Visit note: servo joint motor for small arms and camera gimbals

The customer builds light robot arms, camera heads and laser scanners. They need one motorised joint with its drive electronics inside, 2,000 a year. No cable has to pass through the joint.

**Motion**
- 0.32 N m continuous at 250 rpm on 16 V, with a shaft rating of 8.8 W. 580 rpm unloaded on 16 V.
- 0.82 N m peak for up to 5 s, also at standstill.
- Typical load: 0.33 kg held level, 100 mm from the axis.
- Endless rotation. The camera must not jump on reversal, and operators must be able to turn the joint by hand with the power off. No holding brake.
- Angle known at power-up within one turn, in steps of 0.01° or finer.

**Load and room**
- 153 N sideways at the output face, standing still.
- At most 55 mm across, 40 mm long and 220 g, without cables.

**What it bolts to**
- Rear: a flat bracket with four M2.5 screws on a 20 mm square, projecting 5 mm. They will cut openings in the bracket where we need access.
- Output: four M2.5 screws on a 15 mm square, projecting 3 mm, round a 12.7 mm spigot on the load.
- Cables must leave sideways, near the rear.

**Electrical**
- 7.4 to 32 V supply, which may be plugged in live.
- RS485, with up to six joints on one line. Address and line termination must be settable with the housing closed.
- Their emergency stop cuts the supply outside the joint.

**Environment**
- Indoors, dry and clean, 0 to 40 °C.

# The design

**What the joint has to carry**

The 0.33 kg load at 100 mm asks for 0.33 × 9.81 × 0.1 = 0.324 N m, which is just over the 0.32 N m asked for at 250 rpm. The 153 N acts at the output face, ahead of any bearing, so it also tilts the rotor. Peak torque at standstill is the hardest case for the winding, because one phase then carries the crest current as direct current.

**Design decisions**

1. **Direct drive, no gears.** A small motor with a planetary gear would need less current. But 0.5° of gear play moves a camera 0.9 mm at 100 mm, and the gear resists turning by hand. A ratio of 1 removes both faults. The price is current and heat at low speed.

2. **The rotor goes outside.** Torque grows with the square of the air-gap radius. Outside, the gap lies at 22 mm in a 49 mm body. With the rotor inside and the full 55 mm used, a 1 mm housing, 1.3 mm yoke and 7.2 mm teeth leave 18 mm. That gives (18/22)² = 67% of the torque for the same length.

3. **The front bearing sits inside the stator, the rear one at its end.** With both behind it, the joint would be 23.5 + 18 + 9 = 50.5 mm long. This way it is 34 mm. A 12.7 mm bore leads to a 15 mm shaft and 6802 bearings, 15 × 24 × 5, with centres 13 mm apart. Their tube still fits in the 27 mm stator bore. The 153 N acts 9.5 mm ahead of the front bearing, which takes 153 × 22.5/13 = 265 N; the rear one takes 112 N. The static rating is about 1.2 kN.

4. **A spring takes out the bearing play.** The outer rings bear on a shoulder between them. A wave washer under the magnet holder loads both inner rings toward it with about 20 N, and the rear ring is then bonded. The force depends on a 0.5 mm room, so the shaft end is held to 0.03 mm.

5. **24 teeth against 28 poles.** The pairing gives a winding factor of 0.933 and 168 small cogging steps a turn.
   - Each tooth has 31 turns of 0.355 mm wire, with eight coils in series per phase.
   - At an estimated 45 µWb a tooth, the constant between lines is 248 × 0.933 × 45 µWb × 14 × √3 = 0.252 V s/rad.
   - A 1.7 mm tooth in a 16.1 mm stack then works at 45/(1.7 × 16.1) = 1.64 T.
   - The air gap is 0.3 mm. The magnets are N42SH arcs, 1.2 mm thick.

6. **Torque leaves by the rim.** It runs from the magnets through a 1 mm steel sleeve into the aluminium front cap and the load. The shaft only locates and supports. At 0.82 N m the sleeve's bond carries 35 N at its radius. Over the 2.45 mm of full ring ahead of the magnets, about 360 mm², that is 0.1 MPa. The shaft's head lies 0.3 mm under the output face, so the load seats on the cap.

7. **The encoder closes the bore.** A ring encoder would leave a through hole that nobody needs. A 6 mm magnet on the axis, in a brass holder screwed into the shaft, faces a 21-bit absolute chip across 1.2 mm. Two dowels locate the board: one in a round hole, one in a slot.

8. **The driver board lies under the rear cover.**
   - Six 60 V MOSFETs leave margin over 32 V for live plugging.
   - A 2 mm silicone pad, squeezed to 1.6 mm, carries their heat to the cover and so to the bracket.
   - A four-way switch shows through a window: three sliders give eight addresses, the fourth sets the termination.

9. **One notch serves both cables.** It is 16 mm wide. The six-pin supply and bus socket hangs under the board, and the three-pin set-up socket sits on top. Supply and return have two pins each, 3 A a pin, and feed the bridge through a 4 A fuse. Three phase leads and two thermistor leads rise through a sleeved slot in the base and form a slack loop to a plug pressed in from above. No wire moves with the joint.

**Making 2,000 a year**

- Base, rear cover and front cap: aluminium 6061-T6, turned from bar, milled and anodised dark grey. The base's bearing seats and stator seat are turned in one chucking, so the air gap stays even.
- Rotor sleeve: mild steel tube, turned inside and out in one chucking, then coated.
- Hollow shaft: stainless steel 303, turned, with ground seats.
- Magnet holder: brass, turned and drilled.
- Laminations: 46 per joint make 92,000 a year, which justifies a progressive die. Six half-sheared pegs lock each sheet to the next, so packs leave the die ready for coating.
- Thermal pad: die-cut. Board: four layers, parts on both sides.
- Bought: bearings, magnets, wave washer, connectors, switch, dowels, M2 × 5 screws.

**Assembly and service**

1. Coat the stack with epoxy, wind it, add the thermistor and varnish.
2. Press the front bearing and the dowels into the base.
3. Bond the stator on its tube, flat to flat, with the leads through the floor. Slide the lead sleeve over them, glue it in and fit the plug.
4. Press the shaft into the cap, bond on the sleeve, and glue in the magnets, north and south in turn, in the cap's comb.
5. Lower the rotor over the stator in a guide, because the magnets pull hard. Back the front inner ring with a tube.
6. Fit the rear bearing, washer, holder and encoder magnet.
7. Screw down the board, press in the motor plug, lay on the pad and close the cover with two screws.
8. Align the encoder to the poles and test.

Two screws give access to the board. The rotor is not meant to come out again, as the rear inner ring is bonded.

**Check against the customer's list**

- **Size:** met, 49 mm across against 55, and 34 mm long against 40.
- **Mass:** met on paper. Against 220 g, the pieces add up to about 200 g, which is also the rating; it has to be confirmed on the scales.
- **0.32 N m at 250 rpm, 8.8 W:** the voltage suffices. 8.8 W at 0.32 N m means 263 rpm, which takes 27.5 × 0.252 = 6.9 V plus about 4.4 V in the copper. Continuous temperature is to be tested.
- **0.33 kg at 100 mm:** not shown yet, as heat sets the continuous torque. A stack of 43 sheets, good for 0.32 N m, would miss the 0.324 N m by about 1%, before the link's own weight. So the stack has 46 sheets, with 16 mm magnets: 0.32 × 46/43 = 0.342 N m at the same ampere-turns, which leaves 0.018 N m for the link. Its temperature when holding still, with one phase at the crest, is to be tested.
- **580 rpm unloaded:** not shown. 16/0.252 = 63.5 rad/s, or 606 rpm before friction, but on an estimated flux. A constant above 0.263 V s/rad would miss, so it must be measured, and friction with it, before the turns are fixed. With 35 turns a tooth it would be 606 × 31/35 = 537 rpm, 43 too few.
- **0.82 N m for 5 s:** missed on supplies below about 11 V when cold, and below a higher voltage when warm; to be tested above that. It needs an estimated 0.82/(0.252 × √3/2) = 3.8 A, against 4 A a pin at the motor plug, and √3 × 1.7 Ω × 3.8 A = 11 V even at standstill. Copper gains about 4% resistance per 10 K, so the limit must be worked out for the hot winding. At standstill one phase of about 1.7 Ω makes 3.8² × 1.7 = 25 W in 9 g of copper, which warms it by about 35 K in 5 s. Wound for 7.4 V, which the model is not, it would take 3.8 × 11/7.4 = 5.6 A, too much for the plug, so before release the customer must say on what lowest supply the full peak is needed.
- **153 N:** bearings and cover screws hold. The tilting moment at the cover joint is 153 × 31 = 4,743 N mm. Over the 19 mm to the notch edge, that is about 125 N a screw, against a proof load of about 1.7 kN for the thread; the low head bears less, but still far more than 125 N. Bending of the cover and of the base's 1.5 mm floor is to be tested.
- **No jump on reversal, free by hand, endless:** there are no gears, brake or stops. Cogging is to be tested.
- **Angle:** met, 360/2²¹ = 0.0002° steps against 0.01°, absolute in one turn.
- **Supply:** 32 V is within the MOSFETs' rating. At 7.4 V only 1.2 V is left above the 6.2 V gate supply, so starting there is to be tested. The live-plugging surge is estimated at 46 V with a damper and is to be tested. The emergency stop can cut the supply outside, but with no brake a raised load then falls; the customer must say how it is caught.
- **RS485:** eight addresses, against six needed, and the termination are set through the window. The bracket needs an opening over it, at least 5.8 × 7.1 mm, centred 8.4 mm from the axis on the side away from the notch. A line with six joints is to be tested.
- **Mounting:** met for both screw squares. Rear screws project 5 mm and may enter 3 to 8 mm; output screws project 3 mm and may enter only 2.5 to 4 mm. The fit of the load's spigot in the 12.7 mm bore is still to be agreed. Cables leave sideways at the notch.
- **Environment:** suits clean, dry rooms only, since notch, window and rotor gap are open. Operation at 40 °C is to be tested.
- **Volume:** the processes suit 2,000 a year; not costed.

Weak spots I accept:
- The pegs stand only 0.45 mm from the stack's bore, because the yoke is 1.3 mm wide.
- Tolerances spread the washer force over an estimated 10 to 29 N.
- The motor connector's lands must be checked against its drawing before boards are ordered.

design.py (build123d, millimetres) builds the pieces and their assembly, and ends with product, the parts list, where each made piece names the folder of its shop programs. Its other words: bodies: what moves as one, the first standing still; joins: how the copies of a body hold; joints: a tree, each at 0 in the pose drawn; flexible: thin and springy; cables: drawn only; order: each copy with the way it comes from, and how far; show: about six seconds of the product at work; stands: false if it is held, hung or bolted down; mounted: what a wall, door or bench holds; part_of: the larger machine; in_place: wound, tied or threaded where it sits; yearly: how many are made in a year; spec: the ratings, loads, sizes and flows of such a product; drives: what moves each axis; tools: tool points with their payload; tolerances: datums, sizes and fits that matter, by piece. Part 1 of 2:

FILE: design.py
"""Direct-drive hollow-shaft servo actuator, frame 5015, with its RS485 driver.

The pieces share the actuator's own axes: z runs from the output face to the rear face and,
seen from the rear, x points right and y from the connector notch to the switch window.
"""

from math import atan, cos, degrees, radians, sin

from build123d import *


# Outside
OUTER_D = 49.0
CAP_RIM = 2.5
SLEEVE_L = 20.7
RUNNING_GAP = 0.3
BASE_RING = 7.5
COVER_T = 3.0
END_CHAMFER = 0.5
EDGE_BREAK = 0.1
LEAD_IN = 0.3
NOTCH_W = 16.0
NOTCH_Y = -19.0
NOTCH_R = 1.6
NOTCH_DEPTH = 8.5
NOTCH_CHAMFER = 0.4
HORN_Y = -22.6  # from here the notch flares, which blunts its edges at the rim
WINDOW_W, WINDOW_H, WINDOW_R = 5.8, 7.1, 0.8
WINDOW_Y = 8.4
MOUNT_SQUARE = 20.0
MOUNT_D, MOUNT_PITCH, MOUNT_SINK_D = 2.5, 0.45, 3.0
MOUNT_CLEAR_D = 3.2  # mounting screws pass through the board, and may enter 3 to 8 mm from the rear face
COVER_SCREW_SPAN = 43.0
SCREW_RECESS_D, SCREW_RECESS, RECESS_CHAMFER = 4.1, 1.4, 0.15
SCREW_D, SCREW_PITCH, SCREW_L = 2.0, 0.4, 5.0  # length
SCREW_HEAD_D, SCREW_HEAD_H, SCREW_KEY = 3.8, 1.3, 1.3
SCREW_CLEAR_D = 2.2
TAP_LEAD = 2.5  # pitches that a tap goes past the full thread

# Motor
TEETH, POLES = 24, 28
SHEET_T, SHEETS = 0.35, 46
STACK_D, STACK_BORE, YOKE_D = 44.0, 27.0, 29.6
STACK_Z = 4.95
STACK_FLAT = 13.1  # from the axis
PEGS, PEG_D, PEG_H, PEG_R = 6, 0.9, 0.2, 14.4  # half-sheared at the roots of teeth; they lock the sheets into a pack in the die
PEG_PRESS = 0.02
TOOTH_W, SLOT_MOUTH = 1.7, 1.4
SHOE_ROOT, SHOE_TIP = 0.9, 0.55
SLOT_R = 0.2
EPOXY_T, EPOXY_BORE = 0.12, 29.0
COIL_FROM, COIL_TO = 15.0, 20.9  # along the tooth
COIL_THIN, COIL_THICK = 0.8, 1.4
AIR_GAP = 0.3
MAGNET_W, MAGNET_T, MAGNET_L = 4.0, 1.2, 16.0
GLUE_PLAY = 0.04

# Front cap
OUTPUT_SQUARE = 15.0
OUTPUT_THREAD_L, OUTPUT_HOLE_L = 4.0, 5.9  # blind: screws may enter 2.5 to 4 mm from the output face
CAP_WEB, CAP_PLATE, CAP_PLATE_D = 1.2, 6.5, 25.4
CAP_SPIGOT_BORE = 44.8
CAP_HUB_D, CAP_POCKET_D = 20.0, 44.0
CAP_RIB_W, CAP_RIB_H = 5.0, 2.4
COMB_PLAY = 0.1  # of a magnet between two teeth of the spigot
SLEEVE_PLAY = 0.03  # bonded: steel pressed on aluminium would let go in the cold
POCKET_R = 2.2  # corners of all milled pockets

# Shaft and bearings 6802
BEARING_BORE, BEARING_D, BEARING_W = 15.0, 24.0, 5.0
INNER_RING_D, RING_GAP = 17.9, 0.2
BEARING_PRESS = 0.01  # M6 seats in the base, a k5 journal in the front bearing
BEARING_Z, BEARING_SPAN = 7.0, 13.0
ABUTMENT_D = 17.6  # bears on an inner ring
SHOULDER_D = 22.4  # bears on the outer rings
HOLLOW_D = 12.7
SHAFT_HEAD_D, SHAFT_HEAD_T = 17.0, 0.8
HEAD_SINK = 0.3  # under the output face, so that the load seats on the cap
SHAFT_SEAT_D, SHAFT_PRESS = 15.5, 0.04
SHAFT_WAIST_D = 14.4
SLIDING_PLAY = 0.02  # the rear inner ring slides under the washer's preload while its adhesive cures
WASHER_D, WASHER_BORE, WASHER_T = 17.8, 15.2, 0.3
WASHER_ROOM, WASHER_FREE, WASHER_WAVES = 0.5, 1.0, 3  # about 20 N as fitted, with the bearings' play taken up

# Magnet holder and encoder
HOLDER_THREAD_D, HOLDER_PITCH, HOLDER_THREAD_L = 12.0, 0.75, 5.6
PILOT_D, PILOT_L, PILOT_PLAY = 12.3, 1.2, 0.02  # centres the holder in the shaft
HOLDER_NECK_D, HOLDER_NECK_L = 10.8, 1.2
HOLDER_FLANGE_T = 0.9
HOLDER_BOSS_D, HOLDER_BOSS_H = 8.4, 1.6
HOLDER_BORE, HOLDER_BORE_L = 9.0, 3.7
SPANNER_D, SPANNER_SPAN = 1.5, 14.2
SENSE_D, SENSE_T, SENSE_SEAT_D = 6.0, 2.5, 6.05

# Base
BASE_BORE, BASE_FLOOR = 46.0, 1.5
STACK_STOP_D = 28.6
RELIEF_W, RELIEF_DEPTH = 1.0, 0.2
COVER_LUG_W, BOARD_LUG_W = 5.2, 4.8
JAMB_Y = -17.4
COVER_THREAD_L, COVER_HOLE_L = 4.2, 6.0  # full thread; the screws enter 3.4
DOWEL_D, DOWEL_L, DOWEL_DRILL_D = 2.0, 6.0, 1.8
LEAD_SLOT_R, LEAD_SLOT_ANGLE, LEAD_SLOT_L, LEAD_SLOT_W = 18.5, 60, 6.4, 3.2
LEAD_SLEEVE_T, LEAD_SLEEVE_L = 0.4, 2.0

# Rear cover
COVER_FLOOR = 1.2
COVER_BORE, SPIGOT_BORE = 43.6, 44.0
SPIGOT_H, SPIGOT_PLAY = 1.3, 0.08
SPIGOT_GAP_W, SPIGOT_END_Y = 12.0, -14.0
COVER_RIB_W, COVER_BOSS_W = 5.2, 6.0
UART_LANE_W = 9.0

# Driver board and its larger parts
BOARD_D, BOARD_T = 43.2, 1.2
BOARD_DROP = 0.4  # its top lies so far below the cover's seat
BOARD_PLAY = 0.6
BOARD_CORNER_R = 0.8
PART_PLAY = 1.0  # round the tall parts, where the housing is relieved for them
BOARD_SCREW_R, BOARD_SCREW_ANGLES = 19.0, (90, 205, 335)
DOWEL_ANGLES = (105, 320)  # on the screws' circle; the first centres the encoder chip, the second clocks it in a slot
DOWEL_HOLE_D, DOWEL_SLOT_L = 2.05, 2.6
LEAD_NOTCH_X, LEAD_NOTCH_W = 13.6, 10.0
SWITCH_W, SWITCH_L, SWITCH_H = 5.4, 6.7, 2.3
SWITCH_WAYS, SWITCH_PITCH = 4, 1.27
TRACK_L, TRACK_W, TRACK_DEPTH = 2.0, 0.9, 0.5
SLIDER_L, SLIDER_OFF = 1.1, -0.4
BUS_SOCKET = (12.75, 6.1, 2.0)  # Molex Pico-Lock, 6 ways: width, depth, height
UART_SOCKET = (4.6, 2.7, 1.75)  # JST SUR, 3 ways
MOTOR_SOCKET = (11.0, 5.6, 1.8)  # Hirose DF65, 5 ways, mated from above
BUS_PITCH, UART_PITCH, MOTOR_PITCH = 1.5, 0.8, 1.7
SOCKET_WALL = 0.25
MOTOR_MOUTH_X, BUS_MOUTH_Y, UART_MOUTH_Y = 12.3, -18.4, -18.3
PLUG_W, PLUG_IN, PLUG_OUT = 9.8, 4.8, 0.3
LATCH_T, LATCH_BARB, LATCH_AT, LATCH_L, LATCH_H = 0.4, 0.3, 0.6, 1.0, 0.9
ENCODER_CHIP = (4.4, 5.0, 1.1)  # TSSOP-16
FET_W, FET_H = 3.3, 0.9
BRIDGE_X, BRIDGE_PITCH = -0.6, 4.1
HIGH_SIDE_Y, LOW_SIDE_Y = -5.3, -9.9
PAD_W, PAD_L, PAD_T = 11.5, 8.0, 2.0
NEST_DEPTH, PAD_PLAY = 0.3, 0.15  # the cover squeezes the pad by a fifth
NTC_BEAD = (1.6, 2.0, 0.8)
NTC_TOOTH, NTC_R = 5, 19.7
LEAD_D, NTC_LEAD_D, WIRE_D = 0.9, 0.6, 0.39
LEAD_BEND_R, NTC_BEND_R = 2.8, 2.0
LEAD_RADII = (16.7, 17.7, 18.7, 19.5, 20.2)  # where the leads of pins 1 to 5 rise through the floor
LOOP_TOP = 2.6  # of the leads' loop, over the floor

# Worked out
OUTER_R = OUTER_D / 2
BASE_Z = CAP_RIM + SLEEVE_L + RUNNING_GAP
COVER_Z = BASE_Z + BASE_RING
LENGTH = COVER_Z + COVER_T
STACK_L = SHEETS * SHEET_T
SLEEVE_BORE = STACK_D + 2 * (AIR_GAP + MAGNET_T)
HEAD_SEAT_Z = HEAD_SINK + SHAFT_HEAD_T
REAR_BEARING_Z = BEARING_Z + BEARING_SPAN
SHAFT_L = REAR_BEARING_Z + BEARING_W + WASHER_ROOM
HOLLOW_L = SHAFT_L - HOLDER_THREAD_L - HOLDER_PITCH
TUBE_TIP = BEARING_Z - BASE_Z
STACK_STOP = STACK_Z + STACK_L - BASE_Z
NOTCH_FLOOR = BASE_RING + COVER_T - NOTCH_DEPTH
BOARD_TOP = COVER_Z - BOARD_DROP
BOARD_Z = BOARD_TOP - BOARD_T
BOARD_SEAT = BOARD_Z - BASE_Z
DOWEL_Z = BOARD_TOP - DOWEL_L
COVER_TAP_L = COVER_THREAD_L + TAP_LEAD * SCREW_PITCH
OUTPUT_TAP_L = OUTPUT_THREAD_L + TAP_LEAD * MOUNT_PITCH
HOLDER_NECK_Z = -PILOT_L - HOLDER_NECK_L
COVER_ROOM = COVER_T - COVER_FLOOR
PAD_PLACE = (BRIDGE_X, (HIGH_SIDE_Y + LOW_SIDE_Y) / 2)


def polar(radius, angle):
    return radius * cos(radians(angle)), radius * sin(radians(angle))


MOUNT_HOLES, OUTPUT_HOLES = ([(x * side / 2, y * side / 2) for x, y in ((1, 1), (-1, 1), (-1, -1), (1, -1))] for side in (MOUNT_SQUARE, OUTPUT_SQUARE))
COVER_SCREWS = [(side * COVER_SCREW_SPAN / 2, 0) for side in (1, -1)]
BOARD_SCREWS = [polar(BOARD_SCREW_R, angle) for angle in BOARD_SCREW_ANGLES]
DOWELS = [polar(BOARD_SCREW_R, angle) for angle in DOWEL_ANGLES]
DOWEL_LINE = sum(DOWEL_ANGLES) / 2 + 90  # its angle to x
SPANNER_HOLES = [(side * SPANNER_SPAN / 2, 0) for side in (1, -1)]
TOOTH_ANGLES = [(k + 0.5) * 360 / TEETH for k in range(TEETH)]
POLE_ANGLES = [k * 360 / POLES for k in range(POLES)]
PEG_PLACES = [polar(PEG_R, angle) for angle in TOOTH_ANGLES[::TEETH // PEGS]]
BRIDGE_COLUMNS = [BRIDGE_X + k * BRIDGE_PITCH for k in (-1, 0, 1)]
FET_PLACES = [(x, y) for x in BRIDGE_COLUMNS for y in (HIGH_SIDE_Y, LOW_SIDE_Y)]
SWITCH_ROWS = [((SWITCH_WAYS - 1) / 2 - k) * SWITCH_PITCH for k in range(SWITCH_WAYS)]
JOURNAL_R, SEAT_R = (BEARING_BORE + BEARING_PRESS) / 2, (BEARING_D - BEARING_PRESS) / 2
TUBE_R = (STACK_BORE - GLUE_PLAY) / 2
CAP_SPIGOT_R = (SLEEVE_BORE - SLEEVE_PLAY) / 2

# Half sections of the turned pieces: (radius, z), and a chamfer where the corner has one
CAP_SECTION = [
    (SHAFT_HEAD_D / 2 + EDGE_BREAK, 0, EDGE_BREAK),
    (OUTER_R, 0, END_CHAMFER),
    (OUTER_R, CAP_RIM, EDGE_BREAK),
    (CAP_SPIGOT_R, CAP_RIM),
    (CAP_SPIGOT_R, BEARING_Z, LEAD_IN),
    (SHAFT_SEAT_D / 2, BEARING_Z, EDGE_BREAK),
    (SHAFT_SEAT_D / 2, HEAD_SEAT_Z, LEAD_IN),
    (SHAFT_HEAD_D / 2 + EDGE_BREAK, HEAD_SEAT_Z),
]
SLEEVE_SECTION = [
    (SLEEVE_BORE / 2, 0, LEAD_IN),
    (OUTER_R, 0, EDGE_BREAK),
    (OUTER_R, SLEEVE_L, EDGE_BREAK),
    (SLEEVE_BORE / 2, SLEEVE_L, LEAD_IN),
]
SHAFT_SECTION = [
    (HOLLOW_D / 2, HEAD_SINK, LEAD_IN),
    (SHAFT_HEAD_D / 2, HEAD_SINK, EDGE_BREAK),
    (SHAFT_HEAD_D / 2, HEAD_SEAT_Z, EDGE_BREAK),
    ((SHAFT_SEAT_D + SHAFT_PRESS) / 2, HEAD_SEAT_Z),
    ((SHAFT_SEAT_D + SHAFT_PRESS) / 2, BEARING_Z - 0.7),
    (JOURNAL_R, BEARING_Z - 0.2),
    (JOURNAL_R, BEARING_Z + BEARING_W),
    (SHAFT_WAIST_D / 2, BEARING_Z + BEARING_W + 1),
    (SHAFT_WAIST_D / 2, REAR_BEARING_Z - 1),
    ((BEARING_BORE - SLIDING_PLAY) / 2, REAR_BEARING_Z),
    ((BEARING_BORE - SLIDING_PLAY) / 2, SHAFT_L, LEAD_IN),
    (PILOT_D / 2, SHAFT_L, LEAD_IN),
    (PILOT_D / 2, SHAFT_L - PILOT_L - LEAD_IN),
    (HOLDER_THREAD_D / 2, SHAFT_L - PILOT_L - LEAD_IN - (PILOT_D - HOLDER_THREAD_D) / 2),
    (HOLDER_THREAD_D / 2, HOLLOW_L),
    (HOLLOW_D / 2, HOLLOW_L),
]
HOLDER_SECTION = [
    (HOLDER_BORE / 2, -HOLDER_THREAD_L),
    (HOLDER_THREAD_D / 2, -HOLDER_THREAD_L, 0.6),
    (HOLDER_THREAD_D / 2, HOLDER_NECK_Z),
    (HOLDER_NECK_D / 2, HOLDER_NECK_Z),
    (HOLDER_NECK_D / 2, -PILOT_L),
    ((PILOT_D - PILOT_PLAY) / 2, -PILOT_L, EDGE_BREAK),
    ((PILOT_D - PILOT_PLAY) / 2, 0),
    (WASHER_D / 2, 0, EDGE_BREAK),
    (WASHER_D / 2, HOLDER_FLANGE_T, EDGE_BREAK),
    (HOLDER_BOSS_D / 2, HOLDER_FLANGE_T),
    (HOLDER_BOSS_D / 2, HOLDER_BOSS_H, EDGE_BREAK),
    (SENSE_SEAT_D / 2, HOLDER_BOSS_H, LEAD_IN),
    (SENSE_SEAT_D / 2, HOLDER_BOSS_H - SENSE_T),
    (0, HOLDER_BOSS_H - SENSE_T),
    (0, HOLDER_BORE_L - HOLDER_THREAD_L),
    (HOLDER_BORE / 2, HOLDER_BORE_L - HOLDER_THREAD_L),
]
BASE_SECTION = [
    (SEAT_R, TUBE_TIP, LEAD_IN),
    (TUBE_R, TUBE_TIP, LEAD_IN),
    (TUBE_R, STACK_STOP - RELIEF_W),
    (TUBE_R - RELIEF_DEPTH, STACK_STOP - RELIEF_W),
    (TUBE_R - RELIEF_DEPTH, STACK_STOP),
    (STACK_STOP_D / 2, STACK_STOP),
    (STACK_STOP_D / 2, 0),
    (OUTER_R, 0, EDGE_BREAK),
    (OUTER_R, BASE_RING, EDGE_BREAK),
    (SEAT_R + LEAD_IN, BASE_RING),
    (SEAT_R + LEAD_IN, BASE_FLOOR),
    (SEAT_R, BASE_FLOOR - LEAD_IN),
    (SEAT_R, TUBE_TIP + BEARING_SPAN),
    (SHOULDER_D / 2, TUBE_TIP + BEARING_SPAN),
    (SHOULDER_D / 2, TUBE_TIP + BEARING_W),
    (SEAT_R, TUBE_TIP + BEARING_W),
]
COVER_SECTION = [
    (0, -SPIGOT_H),
    ((BASE_BORE - SPIGOT_PLAY) / 2, -SPIGOT_H, LEAD_IN),
    ((BASE_BORE - SPIGOT_PLAY) / 2, 0),
    (OUTER_R, 0, EDGE_BREAK),
    (OUTER_R, COVER_T, END_CHAMFER),
    (0, COVER_T),
]

UPRIGHT = (Align.CENTER, Align.CENTER, Align.MIN)
BEHIND = (Align.CENTER, Align.MIN, Align.MIN)
FROM_LEFT = (Align.MIN, Align.CENTER)
FROM_TOP = (Align.CENTER, Align.MAX)


def chamfered(section):
    """The points of a half section, with two in the place of each chamfered corner."""
    points = []
    for k, (r, z, *size) in enumerate(section):
        if not size:
            points.append((r, z))
            continue
        for neighbour in (section[k - 1], section[(k + 1) % len(section)]):
            way = Vector(neighbour[0] - r, neighbour[1] - z).normalized() * size[0]
            points.append((r + way.X, z + way.Y))
    return points


def half_section(section):
    with BuildSketch(Plane.XZ) as half:
        Polygon(*chamfered(section), align=None)
    return half.sketch


def lugs(places, width):
    """Round-nosed lugs that reach from outside the rim in to the given places."""
    with BuildSketch() as noses:
        for place in places:
            SlotCenterPoint(Vector(place).normalized() * OUTER_D / 1.5, place, width)
    return noses.sketch


def notch_outline(grow=0.0):
    with BuildSketch() as notch:
        with Locations((0, NOTCH_Y + grow)):
            RectangleRounded(NOTCH_W + 2 * grow, NOTCH_W, NOTCH_R + grow, align=FROM_TOP)
    return notch.sketch


def flare_outline():
    with BuildSketch() as flare:
        with Locations((0, HORN_Y)):
            Trapezoid(NOTCH_W + 2 * COVER_T, COVER_T, 45, align=FROM_TOP)
    return flare.sketch


def window_outline(grow=0.0):
    with BuildSketch() as window:
        with Locations((0, WINDOW_Y)):
            RectangleRounded(WINDOW_W + 2 * grow, WINDOW_H + 2 * grow, WINDOW_R + grow)
    return window.sketch


def nest_outline(place, width, length, play):
    with BuildSketch() as nest:
        with Locations(place):
            RectangleRounded(width + 2 * play, length + 2 * play, POCKET_R)
    return nest.sketch


def cover_nest_outlines():
    """For the thermal pad, over the address switch and over the motor socket."""
    width, depth, _ = MOTOR_SOCKET
    return [
        nest_outline(PAD_PLACE, PAD_W, PAD_L, PAD_PLAY),
        nest_outline((0, WINDOW_Y), SWITCH_W, SWITCH_L, PART_PLAY),
        nest_outline((MOTOR_MOUTH_X - depth / 2, 0), depth, width, PART_PLAY),
    ]


def lead_slot_outline():
    with BuildSketch() as slot:
        with Locations(polar(LEAD_SLOT_R, LEAD_SLOT_ANGLE)):
            SlotOverall(LEAD_SLOT_L, LEAD_SLOT_W, rotation=LEAD_SLOT_ANGLE)
    return slot.sketch


def room_outline(diameter, solid):
    """A round room with a flat side toward the notch, less the solid shapes; drawn in and out again, it has the cutter's corners."""
    with BuildSketch() as room:
        Circle(diameter / 2)
        with Locations((0, JAMB_Y)):
            Rectangle(OUTER_D, OUTER_D, align=FROM_TOP, mode=Mode.SUBTRACT)
        add(solid, mode=Mode.SUBTRACT)
        offset(amount=-POCKET_R)
        offset(amount=POCKET_R)
    return room.sketch


def base_room_outline(below_board):
    solid = lugs(COVER_SCREWS, COVER_LUG_W)
    if below_board:
        solid += lugs(BOARD_SCREWS + DOWELS, BOARD_LUG_W)
    return room_outline(BASE_BORE, solid)


def cover_room_outline():
    return room_outline(COVER_BORE, lugs(MOUNT_HOLES, COVER_RIB_W) + lugs(COVER_SCREWS, COVER_BOSS_W))


def lane_outline(width):
    """Opens a room toward the rim for a socket."""
    with BuildSketch() as lane:
        with Locations((0, JAMB_Y + POCKET_R)):
            Rectangle(width, NOTCH_W, align=FROM_TOP)
    return lane.sketch


def cap_pocket_outline():
    """The pocket on +x, between two ribs."""
    with BuildSketch() as pocket:
        Circle(CAP_POCKET_D / 2)
        Circle(CAP_HUB_D / 2, mode=Mode.SUBTRACT)
        with Locations((CAP_RIB_W / 2 / sin(radians(45)), 0)):
            Rectangle(OUTER_D, OUTER_D, rotation=-45, align=(Align.MIN, Align.MIN), mode=Mode.INTERSECT)
        fillet(pocket.vertices(), POCKET_R)
    return pocket.sketch


def magnet_seat_outline():
    """The gap on +x between two teeth of the cap's spigot, seen along x, with its lead-in."""
    width = MAGNET_W + COMB_PLAY
    side = [(width / 2, STACK_Z), (width / 2, BEARING_Z - LEAD_IN), (width / 2 + LEAD_IN, BEARING_Z)]
    with BuildSketch(Plane.YZ.offset(CAP_POCKET_D / 2)) as seat:
        Polygon(*side, *[(-y, z) for y, z in reversed(side)], align=None)
    return seat.sketch


def slot_points(shrink=0.0):
    """One winding slot, on +x, from the yoke out through its mouth."""
    tooth = Rot(0, 0, 180 / TEETH)
    flank = -TOOTH_W / 2 - shrink
    root, shoe = YOKE_D / 2 + shrink, STACK_D / 2 - SHOE_ROOT - shrink
    side = [(tooth * Pos(x, flank)).position for x in (root, shoe)]
    side += [Vector(x, SLOT_MOUTH / 2 - shrink) for x in (STACK_D / 2 - SHOE_TIP - shrink, STACK_D / 2 + 0.5)]
    return [(p.X, p.Y) for p in side] + [(p.X, -p.Y) for p in reversed(side)]


def tooth_outline(shrink=0.0):
    """The stack's disc with its slots."""
    with BuildSketch() as slot:
        Polygon(*reversed(slot_points(shrink)), align=None)
        if not shrink:
            fillet(slot.vertices().sort_by(Axis.X)[:4], SLOT_R)
    with BuildSketch() as disc:
        Circle(STACK_D / 2)
        with PolarLocations(0, TEETH):
            add(slot.sketch, mode=Mode.SUBTRACT)
    return disc.sketch


def stack_bore_outline():
    with BuildSketch() as bore:
        Circle(STACK_BORE / 2)
        with Locations((-STACK_FLAT, 0)):
            Rectangle(STACK_D, STACK_D, align=FROM_LEFT, mode=Mode.INTERSECT)
    return bore.sketch


def board_outline():
    with BuildSketch() as board:
        Circle(BOARD_D / 2)
        with Locations((0, JAMB_Y + BOARD_PLAY)):
            Rectangle(OUTER_D, OUTER_D, align=FROM_TOP, mode=Mode.SUBTRACT)
        with Locations((0, NOTCH_Y)):
            Rectangle(NOTCH_W - 2 * BOARD_PLAY, NOTCH_W, align=(Align.CENTER, Align.MIN))
        with Locations((LEAD_NOTCH_X, 0)):
            Rectangle(OUTER_D, LEAD_NOTCH_W, align=FROM_LEFT, mode=Mode.SUBTRACT)
        add(lugs(COVER_SCREWS[1:], COVER_LUG_W + 2 * BOARD_PLAY), mode=Mode.SUBTRACT)
        fillet(board.vertices(), BOARD_CORNER_R)
    return board.sketch


def make_rear_cover():
    """z = 0 is its seat on the base."""
    with BuildPart() as cover:
        revolve(half_section(COVER_SECTION), Axis.Z)
        with BuildSketch():  # the spigot is left as three arcs
            Circle(SPIGOT_BORE / 2)
            Rectangle(OUTER_D, SPIGOT_GAP_W)
            with Locations((0, SPIGOT_END_Y)):
                Rectangle(OUTER_D, OUTER_D, align=FROM_TOP)
        extrude(amount=-SPIGOT_H, mode=Mode.SUBTRACT)
        extrude(cover_room_outline(), COVER_ROOM, dir=(0, 0, 1), mode=Mode.SUBTRACT)
        extrude(lane_outline(UART_LANE_W), COVER_ROOM, mode=Mode.SUBTRACT)
        for nest in cover_nest_outlines():
            extrude(nest, COVER_ROOM + NEST_DEPTH, mode=Mode.SUBTRACT)
        rear = Plane.XY.offset(COVER_T)
        for outline, size in ((notch_outline, NOTCH_CHAMFER), (window_outline, EDGE_BREAK)):
            extrude(outline(), COVER_T, mode=Mode.SUBTRACT)
            extrude(rear * outline(size), -size, taper=45, mode=Mode.SUBTRACT)
        extrude(flare_outline(), COVER_T, mode=Mode.SUBTRACT)
        with Locations(rear):
            with Locations(*MOUNT_HOLES):
                CounterSinkHole(MOUNT_D / 2, MOUNT_SINK_D / 2, counter_sink_angle=90)
            with Locations(*COVER_SCREWS):
                CounterBoreHole(SCREW_CLEAR_D / 2, SCREW_RECESS_D / 2, SCREW_RECESS)
                CounterSinkHole(SCREW_RECESS_D / 2, SCREW_RECESS_D / 2 + RECESS_CHAMFER, SCREW_RECESS, counter_sink_angle=90)
    return cover.part


def make_base():
    """Ring, floor and bearing tube in one; z = 0 faces the rotor sleeve."""
    with BuildPart() as base:
        revolve(half_section(BASE_SECTION), Axis.Z)
        extrude(Pos(0, 0, BOARD_SEAT) * base_room_outline(False), BASE_RING, dir=(0, 0, 1), mode=Mode.SUBTRACT)
        extrude(Pos(0, 0, BASE_FLOOR) * base_room_outline(True), BASE_RING, dir=(0, 0, 1), mode=Mode.SUBTRACT)
        extrude(Pos(0, 0, NOTCH_FLOOR) * lane_outline(NOTCH_W), BASE_RING, mode=Mode.SUBTRACT)
        extrude(Pos(0, 0, NOTCH_FLOOR) * flare_outline(), BASE_RING, mode=Mode.SUBTRACT)
        extrude(lead_slot_outline(), BASE_FLOOR, mode=Mode.SUBTRACT)
        with BuildSketch(Plane.XY.offset(STACK_STOP)):  # the flat that clocks the stack
            with Locations((GLUE_PLAY / 2 - STACK_FLAT, 0)):
                Rectangle(STACK_BORE, STACK_BORE, align=(Align.MAX, Align.CENTER))
        extrude(amount=TUBE_TIP, mode=Mode.SUBTRACT)
        with Locations(*[(x, y, BASE_RING) for x, y in COVER_SCREWS]):
            Hole(SCREW_D / 2, COVER_TAP_L)
            Hole((SCREW_D - SCREW_PITCH) / 2, COVER_HOLE_L)
        with Locations(*[(x, y, BOARD_SEAT) for x, y in BOARD_SCREWS]):
            Hole(SCREW_D / 2, BOARD_SEAT)
        with Locations(*[(x, y, BOARD_SEAT) for x, y in DOWELS]):  # reamed as deep as the dowels go
            CounterSinkHole(DOWEL_D / 2, DOWEL_D / 2 + LEAD_IN, BOARD_Z - DOWEL_Z, counter_sink_angle=90)
            Hole(DOWEL_DRILL_D / 2, BOARD_SEAT)
    return base.part


def make_front_cap():
    """z = 0 is the output face."""
    with BuildPart() as cap:
        revolve(half_section(CAP_SECTION), Axis.Z)
        with BuildSketch(Plane.XY.offset(CAP_PLATE)):  # leaves a boss for the inner ring
            Circle(CAP_SPIGOT_BORE / 2)
            Circle(ABUTMENT_D / 2, mode=Mode.SUBTRACT)
        extrude(amount=STACK_Z, mode=Mode.SUBTRACT)
        with BuildSketch(Plane.XY.offset(CAP_WEB)):  # pockets between the tapped ribs
            with PolarLocations(0, len(OUTPUT_HOLES)):
                add(cap_pocket_outline())
        extrude(amount=CAP_PLATE - CAP_WEB, dir=(0, 0, 1), mode=Mode.SUBTRACT)
        with BuildSketch(Plane.XY.offset(CAP_RIB_H)):  # the tapped hub reaches into the stack's bore; outside it the ribs clear the coils
            Circle(CAP_SPIGOT_BORE / 2)
            Circle(CAP_PLATE_D / 2, mode=Mode.SUBTRACT)
        extrude(amount=STACK_Z, mode=Mode.SUBTRACT)
        seat = extrude(magnet_seat_outline(), OUTER_R - CAP_POCKET_D / 2, dir=(1, 0, 0), mode=Mode.PRIVATE)
        with PolarLocations(0, POLES):  # leaves a comb that spaces the magnets
            add(seat, mode=Mode.SUBTRACT)
        with Locations(Plane.XY.reverse()), Locations(*OUTPUT_HOLES):
            CounterSinkHole(MOUNT_D / 2, MOUNT_SINK_D / 2, OUTPUT_TAP_L, counter_sink_angle=90)
            Hole((MOUNT_D - MOUNT_PITCH) / 2, OUTPUT_HOLE_L)
    return cap.part


def make_rotor_sleeve():
    with BuildPart() as sleeve:
        revolve(half_section(SLEEVE_SECTION), Axis.Z)
    return sleeve.part


def make_hollow_shaft():
    with BuildPart() as shaft:
        revolve(half_section(SHAFT_SECTION), Axis.Z)
    return shaft.part


def make_magnet_holder():
    """Plugs the shaft, loads the wave washer and carries the encoder magnet; z = 0 seats on the shaft's end."""
    with BuildPart() as holder:
        revolve(half_section(HOLDER_SECTION), Axis.Z)
        with Locations(*SPANNER_HOLES):
            Hole(SPANNER_D / 2)
    return holder.part


def make_lamination():
    """Its pegs are pressed into the pits of the sheet below as it is blanked."""
    # the first sheet of a pack has holes in place of pegs, which parts it from the pack before; it is drawn like the rest
    with BuildPart() as sheet:
        extrude(tooth_outline() - stack_bore_outline(), SHEET_T, dir=(0, 0, 1))
        with Locations(*[(x, y, -PEG_H) for x, y in PEG_PLACES]):
            Cylinder((PEG_D + PEG_PRESS) / 2, PEG_H, align=UPRIGHT)
            with Locations((0, 0, SHEET_T)):
                Cylinder(PEG_D / 2, PEG_H, align=UPRIGHT, mode=Mode.SUBTRACT)
    return sheet.part


def make_driver_board():
    with BuildPart() as board:
        extrude(board_outline(), BOARD_T, dir=(0, 0, 1))
        with Locations(*BOARD_SCREWS):
            Hole(SCREW_CLEAR_D / 2)
        with Locations(*MOUNT_HOLES):
            Hole(MOUNT_CLEAR_D / 2)
        with Locations(DOWELS[0]):
            Hole(DOWEL_HOLE_D / 2)
        with BuildSketch(), Locations(DOWELS[1]):
            SlotOverall(DOWEL_SLOT_L, DOWEL_HOLE_D, rotation=DOWEL_LINE)
        extrude(amount=BOARD_T, mode=Mode.SUBTRACT)
    return board.part


def make_thermal_pad():
    with BuildPart() as pad:
        with BuildSketch():
            RectangleRounded(PAD_W, PAD_L, POCKET_R)
        extrude(amount=PAD_T)
    return pad.part


def make_slot_insulation():
    """Epoxy fused on the slot walls and on both ends of the teeth."""
    with BuildPart() as epoxy:
        with BuildSketch(Plane.XY.offset(-EPOXY_T)):
            add(tooth_outline(EPOXY_T))
            Circle(EPOXY_BORE / 2, mode=Mode.SUBTRACT)
            Circle(STACK_D / 2 - SHOE_TIP / 2, mode=Mode.INTERSECT)
        extrude(amount=STACK_L + 2 * EPOXY_T, dir=(0, 0, 1))
        extrude(tooth_outline(), STACK_L, dir=(0, 0, 1), mode=Mode.SUBTRACT)
        with Locations(*PEG_PLACES):
            Cylinder((PEG_D + PEG_PRESS) / 2, 2 * PEG_H, mode=Mode.SUBTRACT)
    return epoxy.part


def make_coil():
    """31 turns round the tooth on +x, with more layers where the slot is wider; z = 0 is the stack's middle."""
    width, length = TOOTH_W + 2 * EPOXY_T, STACK_L + 2 * EPOXY_T
    with BuildPart() as coil:
        for x, build in ((COIL_FROM, COIL_THIN), (COIL_TO, COIL_THICK)):
            with BuildSketch(Plane.YZ.offset(x)):
                RectangleRounded(width + 2 * build, length + 2 * build, build)
        loft(ruled=True)
        Box(STACK_D, width, length, mode=Mode.SUBTRACT)
    return coil.part


def make_rotor_magnet():
    """An arc segment with parallel sides, on +x."""
    with BuildPart() as magnet:
        with BuildSketch():
            Circle(SLEEVE_BORE / 2 - GLUE_PLAY / 2)
            Circle(SLEEVE_BORE / 2 - MAGNET_T, mode=Mode.SUBTRACT)
            Rectangle(OUTER_R, MAGNET_W, align=FROM_LEFT, mode=Mode.INTERSECT)
        extrude(amount=MAGNET_L)
    return magnet.part


def make_bearing_inner_ring():
    with BuildPart() as ring:
        with BuildSketch():
            Circle(INNER_RING_D / 2)
            Circle(BEARING_BORE / 2, mode=Mode.SUBTRACT)
        extrude(amount=BEARING_W)
        chamfer(ring.edges().filter_by(GeomType.CIRCLE).sort_by(SortBy.RADIUS)[:2], LEAD_IN)
    return ring.part


def make_bearing_outer_ring():
    # its balls, cage and two shields are drawn in one with it
    with BuildPart() as ring:
        with BuildSketch():
            Circle(BEARING_D / 2)
            Circle(INNER_RING_D / 2 + RING_GAP, mode=Mode.SUBTRACT)
        extrude(amount=BEARING_W)
        chamfer(ring.edges().filter_by(GeomType.CIRCLE).sort_by(SortBy.RADIUS)[-2:], LEAD_IN)
        with Locations((0, 0, 0), (0, 0, BEARING_W)):
            Cylinder(SHOULDER_D / 2 - LEAD_IN, 2 * LEAD_IN, mode=Mode.SUBTRACT)
    return ring.part


def make_wave_washer():
    """At its free height, so that its crests stand into the ring and the flange which it presses."""
    rise = (WASHER_FREE - WASHER_T) / 2
    angles = range(0, 360, 90 // WASHER_WAVES)
    with BuildPart() as washer:
        rims = [
            Edge.make_spline([(*polar(d / 2, a), rise * cos(radians(WASHER_WAVES * a)) - WASHER_T / 2) for a in angles], periodic=True)
            for d in (WASHER_BORE, WASHER_D)
        ]
        add(Solid.extrude(Face.make_surface_from_curves(*rims), (0, 0, WASHER_T)))
    return washer.part


def make_encoder_magnet():
    with BuildPart() as magnet:
        Cylinder(SENSE_D / 2, SENSE_T, align=UPRIGHT)
        chamfer(magnet.edges().filter_by(GeomType.CIRCLE), 0.15)
    return magnet.part


def make_screw():
    """Low-head socket screw; z = 0 is the underside of its head."""
    with BuildPart() as screw:
        Cylinder(SCREW_HEAD_D / 2, SCREW_HEAD_H, align=UPRIGHT)
        chamfer(screw.edges().sort_by(Axis.Z)[-1], 0.15)
        Cylinder(SCREW_D / 2, SCREW_L, align=(Align.CENTER, Align.CENTER, Align.MAX))
        chamfer(screw.edges().sort_by(Axis.Z)[0], 0.25)
        with BuildSketch(Plane.XY.offset(SCREW_HEAD_H)):
            RegularPolygon(SCREW_KEY / 2, 6, major_radius=False, rotation=30)
        extrude(amount=-1, mode=Mode.SUBTRACT)
    return screw.part


def make_dowel():
    with BuildPart() as dowel:
        Cylinder(DOWEL_D / 2, DOWEL_L, align=UPRIGHT)
        chamfer(dowel.edges().filter_by(GeomType.CIRCLE), DOWEL_D / 10)
    return dowel.part


def make_address_switch():
    with BuildPart() as switch:
        with BuildSketch():
            RectangleRounded(SWITCH_W, SWITCH_L, 0.4)
        extrude(amount=SWITCH_H)
        with Locations(*[(0, y, 0) for y in SWITCH_ROWS]):
            Box(SWITCH_W + 0.6, 0.4, 0.8, align=UPRIGHT)  # leads
        with Locations(*[(0, y, SWITCH_H - TRACK_DEPTH) for y in SWITCH_ROWS]):
            Box(TRACK_L, TRACK_W, TRACK_DEPTH, align=UPRIGHT, mode=Mode.SUBTRACT)
    return switch.part


def make_switch_slider():
    with BuildPart() as slider:
        Box(SLIDER_L, TRACK_W - 0.06, TRACK_DEPTH, align=UPRIGHT)
        chamfer(slider.edges().group_by(Axis.Z)[-1], 0.08)
    return slider.part


def socket(size, ways, pitch, mouth_width, mouth_depth, pin):
    """A side-entry socket on z = 0, its mouth at y = 0 and open toward -y, with a key rib beside the first pin."""
    width, depth, height = size
    with BuildPart() as body:
        Box(width, depth, height, align=BEHIND)
        with Locations((0, 0, SOCKET_WALL)):
            Box(mouth_width, mouth_depth, height - 2 * SOCKET_WALL, align=BEHIND, mode=Mode.SUBTRACT)
        with Locations((-(ways - 2) * pitch / 2, 0, SOCKET_WALL)):
            Box(pin, mouth_depth, pin, align=BEHIND)
        with GridLocations(pitch, 0, ways, 1):
            with Locations((0, mouth_depth / 2, (height - pin) / 2)):
                Box(pin, mouth_depth / 2, pin, align=BEHIND)
            with Locations((0, depth, 0)):
                Box(pin, 0.4, 0.2, align=BEHIND)  # solder tails
    return body.part


def make_bus_socket():
    return socket(BUS_SOCKET, 6, BUS_PITCH, 10.5, 3.8, 0.3)


def make_uart_socket():
    return socket(UART_SOCKET, 3, UART_PITCH, 3.2, 1.8, 0.25)


def make_motor_socket():
    """A tray on z = 0 with upright blades and a key rib; the plug is pressed in from above, and its leads leave toward -y."""
    width, depth, height = MOTOR_SOCKET
    with BuildPart() as body:
        Box(width, depth, height, align=BEHIND)
        with Locations((0, 0, SOCKET_WALL)):
            Box(PLUG_W, PLUG_IN, height, align=BEHIND, mode=Mode.SUBTRACT)
        with Locations((-1.5 * MOTOR_PITCH, 0, SOCKET_WALL)):
            Box(0.3, PLUG_IN, 0.3, align=BEHIND)
        with GridLocations(MOTOR_PITCH, 0, 5, 1):
            with Locations((0, PLUG_IN / 2, SOCKET_WALL)):
                Box(0.2, PLUG_IN / 2, height / 2, align=BEHIND)
            with Locations((0, depth, 0)):
                Box(0.3, 0.4, 0.2, align=BEHIND)  # solder tails
        with GridLocations(width, 0, 2, 1), Locations((0, LATCH_AT, SOCKET_WALL)):  # windows for the plug's latches
            Box(width - PLUG_W, LATCH_L, LATCH_H, align=BEHIND, mode=Mode.SUBTRACT)
    return body.part


def make_motor_plug():
    """Drawn as it sits in its socket, with a latch arm on each side."""
    with BuildPart() as plug:
        with BuildSketch(Plane.XY.offset(SOCKET_WALL)):
            with Locations((0, -PLUG_OUT)):
                Rectangle(PLUG_W, PLUG_IN + PLUG_OUT, align=(Align.CENTER, Align.MIN))
                with GridLocations(PLUG_W - 3 * LATCH_T, 0, 2, 1):
                    Rectangle(LATCH_T, PLUG_IN + PLUG_OUT - LATCH_T, align=(Align.CENTER, Align.MIN), mode=Mode.SUBTRACT)
        extrude(amount=MOTOR_SOCKET[2] - SOCKET_WALL, dir=(0, 0, 1))
        with BuildSketch(Plane.XZ.offset(-LATCH_AT)):
            with Locations((PLUG_W / 2, SOCKET_WALL)):
                Polygon((0, 0), (LATCH_BARB, LATCH_H), (0, LATCH_H), align=None)
            mirror(about=Plane.YZ)
        extrude(amount=LATCH_L, dir=(0, 1, 0))
        add(make_motor_socket(), mode=Mode.SUBTRACT)
    return plug.part


def make_encoder_chip():
    with BuildPart() as chip:
        Box(*ENCODER_CHIP, align=UPRIGHT)
        chamfer(chip.edges().group_by(Axis.Z)[-1], 0.15)
        with GridLocations(0, 0.65, 1, 8):
            Box(ENCODER_CHIP[0] + 2, 0.25, 0.2, align=UPRIGHT)  # leads
    return chip.part


def make_mosfet():
    with BuildPart() as mosfet:
        Box(FET_W, FET_W, FET_H, align=UPRIGHT)
    return mosfet.part


def make_lead_sleeve():
    with BuildPart() as sleeve:
        with BuildSketch():
            SlotOverall(LEAD_SLOT_L - GLUE_PLAY, LEAD_SLOT_W - GLUE_PLAY)
            offset(amount=-LEAD_SLEEVE_T, mode=Mode.SUBTRACT)
        extrude(amount=LEAD_SLEEVE_L)
    return sleeve.part


def make_thermistor():
    with BuildPart() as bead:
        Box(*NTC_BEAD, align=UPRIGHT)
        fillet(bead.edges().filter_by(Axis.Z), 0.4)
    return bead.part


# The actuator lies on its side, notch down, with the rear face toward +x.
FRAME = Plane(origin=(0, 0, OUTER_R), x_dir=(0, 1, 0), z_dir=(1, 0, 0))
FROM_REAR, FROM_FRONT = [1, 0, 0], [-1, 0, 0]
STACK_MIDDLE = STACK_Z + STACK_L / 2
COIL_TAPER = (COIL_THICK - COIL_THIN) / (COIL_TO - COIL_FROM)


def coil_end(radius):
    """How high the rear ends of the coils stand at that radius."""
    return STACK_Z + STACK_L + EPOXY_T + COIL_THIN + (radius - COIL_FROM) * COIL_TAPER


def at(x=0.0, y=0.0, z=0.0, turn=0.0):
    return FRAME.location * Location((x, y, z), (0, 0, turn))


def under_board(x, y):
    return at(x, y, BOARD_Z) * Rot(0, 180, 0)


def point(x, y, z):
    return [round(v, 3) for v in FRAME.from_local_coords((x, y, z))]


def names(piece, count):
    return [f"{piece}-{k + 1}" for k in range(count)]

if __name__ == "__main__":
    lamination, coil, magnet = make_lamination(), make_coil(), make_rotor_magnet()
    inner_ring, outer_ring = make_bearing_inner_ring(), make_bearing_outer_ring()
    screw, dowel, slider, mosfet = make_screw(), make_dowel(), make_switch_slider(), make_mosfet()
    assembly = Compound(children=[
        at(z=BASE_Z) * make_base(),  # Base-1
        at(z=COVER_Z) * make_rear_cover(),  # Rear cover-1
        *[at(x, y, LENGTH - SCREW_RECESS) * screw for x, y in COVER_SCREWS],  # Cover screw
        *[at(z=STACK_Z + k * SHEET_T) * lamination for k in range(SHEETS)],  # Stator lamination
        at(z=STACK_Z) * make_slot_insulation(),  # Slot insulation-1
        *[at(z=STACK_MIDDLE, turn=angle) * coil for angle in TOOTH_ANGLES],  # Stator coil
        at(z=coil_end(NTC_R), turn=TOOTH_ANGLES[NTC_TOOTH]) * Location((NTC_R, 0, 0), (0, -degrees(atan(COIL_TAPER)), 0)) * make_thermistor(),  # Thermistor-1
        at(*polar(LEAD_SLOT_R, LEAD_SLOT_ANGLE), BASE_Z, LEAD_SLOT_ANGLE) * make_lead_sleeve(),  # Lead sleeve-1
        *[at(z=z) * outer_ring for z in (BEARING_Z, REAR_BEARING_Z)],  # Bearing outer ring
        *[at(z=z) * inner_ring for z in (BEARING_Z, REAR_BEARING_Z)],  # Bearing inner ring
        at() * make_front_cap(),  # Front cap-1
        at() * make_hollow_shaft(),  # Hollow shaft-1
        at(z=CAP_RIM) * make_rotor_sleeve(),  # Rotor sleeve-1
        *[at(z=STACK_Z, turn=angle) * magnet for angle in POLE_ANGLES[0::2]],  # North rotor magnet
        *[at(z=STACK_Z, turn=angle) * magnet for angle in POLE_ANGLES[1::2]],  # South rotor magnet
        at(z=SHAFT_L - WASHER_ROOM / 2) * make_wave_washer(),  # Wave washer-1
        at(z=SHAFT_L) * make_magnet_holder(),  # Magnet holder-1
        at(z=SHAFT_L + HOLDER_BOSS_H - SENSE_T) * make_encoder_magnet(),  # Encoder magnet-1
        *[at(x, y, DOWEL_Z) * dowel for x, y in DOWELS],  # Board dowel
        at(z=BOARD_Z) * make_driver_board(),  # Driver board-1
        *[at(x, y, BOARD_TOP) * screw for x, y in BOARD_SCREWS],  # Board screw
        under_board(0, 0) * make_encoder_chip(),  # Encoder chip-1
        under_board(0, BUS_MOUTH_Y) * make_bus_socket(),  # Bus socket-1
        at(0, UART_MOUTH_Y, BOARD_TOP) * make_uart_socket(),  # UART socket-1
        at(MOTOR_MOUTH_X, 0, BOARD_TOP, 90) * make_motor_socket(),  # Motor socket-1
        at(MOTOR_MOUTH_X, 0, BOARD_TOP, 90) * make_motor_plug(),  # Motor plug-1
        at(0, WINDOW_Y, BOARD_TOP) * make_address_switch(),  # Address switch-1
        *[at(SLIDER_OFF, WINDOW_Y + y, BOARD_TOP + SWITCH_H - TRACK_DEPTH) * slider for y in SWITCH_ROWS],  # Switch slider
        *[at(x, y, BOARD_TOP) * mosfet for x, y in FET_PLACES],  # MOSFET
        at(*PAD_PLACE, BOARD_TOP + FET_H) * make_thermal_pad(),  # Thermal pad-1
    ])

LAMINATIONS, COILS = names("Stator lamination", SHEETS), names("Stator coil", TEETH)
MAGNETS = names("North rotor magnet", POLES // 2) + names("South rotor magnet", POLES // 2)
MOSFETS, SLIDERS = names("MOSFET", len(FET_PLACES)), names("Switch slider", SWITCH_WAYS)
BOARD_DOWELS = names("Board dowel", len(DOWELS))
SHEETS_ON_TUBE = [sheet for k, sheet in enumerate(LAMINATIONS) if STACK_Z + k * SHEET_T > BEARING_Z + LEAD_IN]
TOP_PARTS = ["UART socket-1", "Motor socket-1", *MOSFETS]
UNDER_PARTS = ["Bus socket-1", "Encoder chip-1"]
ANODISED = "#3d3e43 anodised aluminium"


def thread(male, d, pitch, x, y, z0, z1):
    return {"male": male, "d": d, "pitch": pitch, "from": [x, y, z0], "to": [x, y, z1]}


def way(x, y, z, heading):
    """A point of a cable, and the way it runs there."""
    return ["stator", point(x, y, z), [heading[2], heading[0], heading[1]]]


def over_coils(radius, angle, lift, sense):
    return way(*polar(radius, angle), coil_end(radius) + lift, (*polar(sense, angle + 90), 0))


def winding_link(first, second, radius):
    """The wire as it crosses from one coil to the next, over the coils' rear ends."""
    steps = (second - first + TEETH // 2) % TEETH - TEETH // 2
    sense = 1 if steps > 0 else -1
    lifts = [WIRE_D / 2, *[WIRE_D] * (abs(steps) - 1), WIRE_D / 2]
    through = [over_coils(radius, TOOTH_ANGLES[first] + sense * k * 360 / TEETH, lift, sense) for k, lift in enumerate(lifts)]
    return {"d": WIRE_D, "finish": "copper", "through": through}


def on_ring(radius, along, z, heading=0):
    """A point of a lead, so far clockwise from the slot in the floor; it runs on clockwise, or up if heading is 1."""
    angle = LEAD_SLOT_ANGLE - degrees(along / radius)
    return way(*polar(radius, angle), z, (*polar(1 - heading, angle - 90), heading))


def motor_lead(pin, d, colour, start):
    """Up through the lead sleeve, round under the board in a slack loop, up through its notch and over into the motor plug."""
    radius, bend, plug_end = LEAD_RADII[pin - 1], LEAD_BEND_R, MOTOR_MOUTH_X + PLUG_OUT
    x, y, z = plug_end + bend + radius - LEAD_RADII[0], (pin - 3) * MOTOR_PITCH, BOARD_TOP + (MOTOR_SOCKET[2] + SOCKET_WALL) / 2
    top, low, last_y = BASE_Z + BASE_FLOOR + LOOP_TOP, z - 2 * bend, 2 * MOTOR_PITCH + bend
    loop = [on_ring(radius, 0, top - bend, 1), on_ring(radius, bend, top), *[way(x, at_y, low, (0, -1, 0)) for at_y in sorted({last_y, y + bend}, reverse=True)]]
    over = [way(x, y, z - bend, (0, 0, 1)), *[way(at_x, y, z, (-1, 0, 0)) for at_x in sorted({round(x - bend, 3), round(plug_end, 3)}, reverse=True)]]
    return {"d": d, "finish": f"{colour} rubber", "through": [*start, *loop, *over]}


def phase_lead(pin, phase, colour):
    """The start of a phase's wire, and the lead that is spliced to it under the slot."""
    radius, tooth_angle = LEAD_RADII[pin - 1], TOOTH_ANGLES[PHASE_TEETH[phase][0]]
    sense = 1 if tooth_angle < LEAD_SLOT_ANGLE else -1
    tail = {"d": WIRE_D, "finish": "copper", "through": [over_coils(radius, angle, WIRE_D / 2, sense) for angle in (tooth_angle, LEAD_SLOT_ANGLE)]}
    return tail, motor_lead(pin, LEAD_D, colour, [on_ring(radius, 0, coil_end(radius) + WIRE_D / 2, 1)])


def thermistor_lead(pin):
    radius, z = LEAD_RADII[pin - 1], coil_end(NTC_R) + NTC_BEAD[2] / 2
    bead = radians(TOOTH_ANGLES[NTC_TOOTH] - LEAD_SLOT_ANGLE) * radius - NTC_BEAD[1] / 2
    return motor_lead(pin, NTC_LEAD_D, "white", [on_ring(radius, -bead, z), on_ring(radius, -NTC_BEND_R, z)])


# The coils of each phase by tooth, from its lead to the star point.
# Teeth 0, 3, 4, 7, 8 and 11 of each twelve are wound in one sense, the others in the opposite.
PHASE_TEETH = {"U": (1, 0, 19, 18, 13, 12, 7, 6), "V": (3, 2, 21, 20, 15, 14, 9, 8), "W": (4, 5, 23, 22, 17, 16, 11, 10)}
LINK_R = {"U": 19.6, "V": 18.9, "W": 15.4, "star": 20.3}
STAR_TEETH = [teeth[-1] for teeth in PHASE_TEETH.values()]

LOW_HEAD_SCREW = {
    "bought": "low-head socket screw M2x5, 10.9, with thread lock",
    "material": "steel", "finish": "blackened steel",
    "threads": [thread(True, SCREW_D, SCREW_PITCH, 0, 0, 0, -SCREW_L)],
}
DIP_SWITCH = "DIP switch DSHP04TJ, 4 ways, 1.27 mm pitch, 24 V 25 mA"

product = {
    "name": "Direct-drive hollow-shaft servo joint actuator 5015",
    "yearly": 2000,
    "pieces": {
        "Base": {"folder": "base", "material": "aluminium 6061-T6", "finish": ANODISED},
        "Rear cover": {"folder": "rear_cover", "material": "aluminium 6061-T6", "finish": ANODISED},
        "Front cap": {"folder": "front_cap", "material": "aluminium 6061-T6", "finish": ANODISED},
        "Rotor sleeve": {"folder": "rotor_sleeve", "material": "mild steel S235", "finish": "#404042 paint"},
        "Hollow shaft": {"folder": "hollow_shaft", "material": "stainless steel 303", "finish": "stainless steel",
                         "threads": [thread(False, HOLDER_THREAD_D, HOLDER_PITCH, 0, 0, SHAFT_L - PILOT_L - LEAD_IN, HOLLOW_L)]},
        "Magnet holder": {"folder": "magnet_holder", "material": "brass C360", "finish": "brass",
                          "threads": [thread(True, HOLDER_THREAD_D, HOLDER_PITCH, 0, 0, HOLDER_NECK_Z, -HOLDER_THREAD_L)]},
        "Stator lamination": {"folder": "lamination", "material": "electrical steel M270-35A", "finish": "steel"},
        "Driver board": {"folder": "driver_board", "material": "FR4", "finish": "black plastic"},
        # a soft gap pad of ceramic-filled silicone
        "Thermal pad": {"folder": "thermal_pad", "material": "silicone", "finish": "#7f9fc4 rubber"},
        "Slot insulation": {"bought": "epoxy coating resin, class F, applied as powder and fused", "material": "resin", "finish": "green plastic", "grams": 1.3},
        # each phase is one wire, wound on eight teeth in turn; a coil is drawn as a solid
        "Stator coil": {"bought": "enamelled copper wire 0.355 mm, class F, 31 turns", "material": "copper", "finish": "copper", "grams": 1.12},
        "North rotor magnet": {"bought": "neodymium arc magnet N42SH 16 x 4 x 1.2, north inside", "material": "neodymium", "finish": "nickel", "grams": 0.57},
        "South rotor magnet": {"bought": "neodymium arc magnet N42SH 16 x 4 x 1.2, south inside", "material": "neodymium", "finish": "nickel", "grams": 0.57},
        "Bearing outer ring": {"bought": "BEARING 6802", "grams": 4.6},
        "Bearing inner ring": {"bought": "BEARING 6802", "grams": 2.4},
        "Wave washer": {"bought": "wave spring washer 15.2 x 17.8 x 0.3, 3 waves, free height 1.0", "material": "spring steel",
                        "finish": "blackened steel", "flexible": True},
        "Encoder magnet": {"bought": "neodymium magnet 6 x 2.5, polarised across its diameter", "material": "neodymium", "finish": "nickel", "grams": 0.5},
        "Encoder chip": {"bought": "magnetic angle encoder MT6835, 21 bit absolute, TSSOP-16, 3.3 V", "finish": "black plastic", "grams": 0.06},
        "MOSFET": {"bought": "N-channel MOSFET CSD18543Q3A, 60 V 12 A", "finish": "black plastic", "grams": 0.03},
        "Bus socket": {"bought": "Molex Pico-Lock socket 504050-0691, 150 V, 3 A a pin", "material": "PA6", "finish": "black plastic", "grams": 0.25},
        "UART socket": {"bought": "JST SUR socket SM03B-SURS-TF, 30 V 0.5 A", "material": "PA6", "finish": "#e6dfc8 plastic", "grams": 0.03},
        "Motor socket": {"bought": "Hirose socket DF65-5P-1.7V, 50 V, 4 A a pin", "material": "PA6", "finish": "black plastic", "grams": 0.2},
        "Motor plug": {"bought": "Hirose plug DF65-5S-1.7C, 50 V, 4 A a pin on AWG 24", "material": "PA6", "finish": "#e6dfc8 plastic", "grams": 0.15},
        "Address switch": {"bought": DIP_SWITCH, "finish": "#1b1b1b plastic", "grams": 0.15},
        "Switch slider": {"bought": DIP_SWITCH, "finish": "#e8d56a plastic", "grams": 0.001},
        "Thermistor": {"bought": "NTC thermistor 10 k, epoxy bead, with leads", "finish": "black plastic", "grams": 0.02},
        "Lead sleeve": {"bought": "silicone glass sleeving 4.5 x 0.4, flattened", "material": "silicone", "finish": "white rubber", "grams": 0.02},
        "Cover screw": LOW_HEAD_SCREW,
        "Board screw": LOW_HEAD_SCREW,
        "Board dowel": {"bought": "ISO2338 2x6"},
    },
    "bodies": {
        "stator": ["Base-1"],
        "rotor": ["Front cap-1", "Hollow shaft-1", "Rotor sleeve-1", *MAGNETS, *names("Bearing inner ring", 2),
                  "Wave washer-1", "Magnet holder-1", "Encoder magnet-1"],
    },
    "joins": [
        *[[sheet, "Base-1", "glue"] for sheet in SHEETS_ON_TUBE],
        *[[lower, upper, "crimp"] for lower, upper in zip(LAMINATIONS, LAMINATIONS[1:])],  # interlocked: the die clinches each peg into the pit below
        ["Slot insulation-1", LAMINATIONS[0], "glue"],  # fused on to all the sheets
        *[[coil, "Slot insulation-1", "glue"] for coil in COILS],  # wound tight and varnished
        ["Thermistor-1", COILS[NTC_TOOTH], "glue"],
        ["Lead sleeve-1", "Base-1", "glue"],  # neutral-curing (alkoxy) silicone adhesive, which also holds the leads where their loop begins
        *[[dowel, "Base-1", "press"] for dowel in BOARD_DOWELS],
        *[[ring, "Base-1", "press"] for ring in names("Bearing outer ring", 2)],
        ["Bearing inner ring-1", "Hollow shaft-1", "press"],
        ["Bearing inner ring-2", "Hollow shaft-1", "glue"],
        ["Hollow shaft-1", "Front cap-1", "press"],
        ["Rotor sleeve-1", "Front cap-1", "glue"],
        ["Magnet holder-1", "Hollow shaft-1", "glue"],  # thread lock, so that the encoder keeps its zero
        *[[magnet, "Rotor sleeve-1", "glue"] for magnet in MAGNETS],
        ["Encoder magnet-1", "Magnet holder-1", "glue"],
        *[[part, "Driver board-1", "solder"] for part in [*TOP_PARTS, *UNDER_PARTS, "Address switch-1"]],
        ["Motor plug-1", "Motor socket-1", "snap"],
    ],
    "joints": [{"name": "output", "type": "hinge", "on": "stator", "moves": "rotor", "at": point(0, 0, 0), "axis": FROM_REAR}],
    "drives": [{"joint": "output", "by": ["Stator coil-1", "Rotor sleeve-1"], "rated": 0.34, "peak": 0.82, "speed": 1500, "brake": False}],
    "tools": [{"on": "Front cap-1", "at": point(0, 0, 0), "payload_kg": 0.33}],
    # Rails:   7.4 to 32 V (16 V and 0.9 A rated) from the bus socket's V+ and V- pairs, 6 A each, through a 4 A fuse, to the bridge.
    #          Peak torque draws 2.3 A on 16 V when cold, and at most 0.87 x 3.8 A = 3.3 A at any voltage, speed or warmth.
    #          All capacitors on this rail are 100 V ceramics; a damper keeps the surge of plugging in 32 V under 46 V.
    #          6.2 V, 0.6 A from the step-down converter to the gate drivers; 3.3 V from the regulator to all logic.
    # Motor:   six 60 V MOSFETs, motor socket pins 1 to 3 (4 A each), AWG 24 leads; 1.6 A at the crest rated,
    #          3.8 A at peak torque, which one pin carries as direct current at standstill.
    # Sensors: the encoder chip on the board, by SPI; the thermistor on pins 4 and 5, to an analogue input; two shunts.
    # Control: RS485 on the bus socket's A and B, set-up on the UART socket. No brake; an emergency stop cuts V+ outside.
    "cables": [
        *phase_lead(1, "U", "yellow"),
        *phase_lead(2, "V", "red"),
        *phase_lead(3, "W", "blue"),
        thermistor_lead(4),
        thermistor_lead(5),
        *[winding_link(a, b, LINK_R[phase]) for phase, teeth in PHASE_TEETH.items() for a, b in zip(teeth, teeth[1:])],
        *[winding_link(a, b, LINK_R["star"]) for a, b in zip(STAR_TEETH, STAR_TEETH[1:])],
    ],
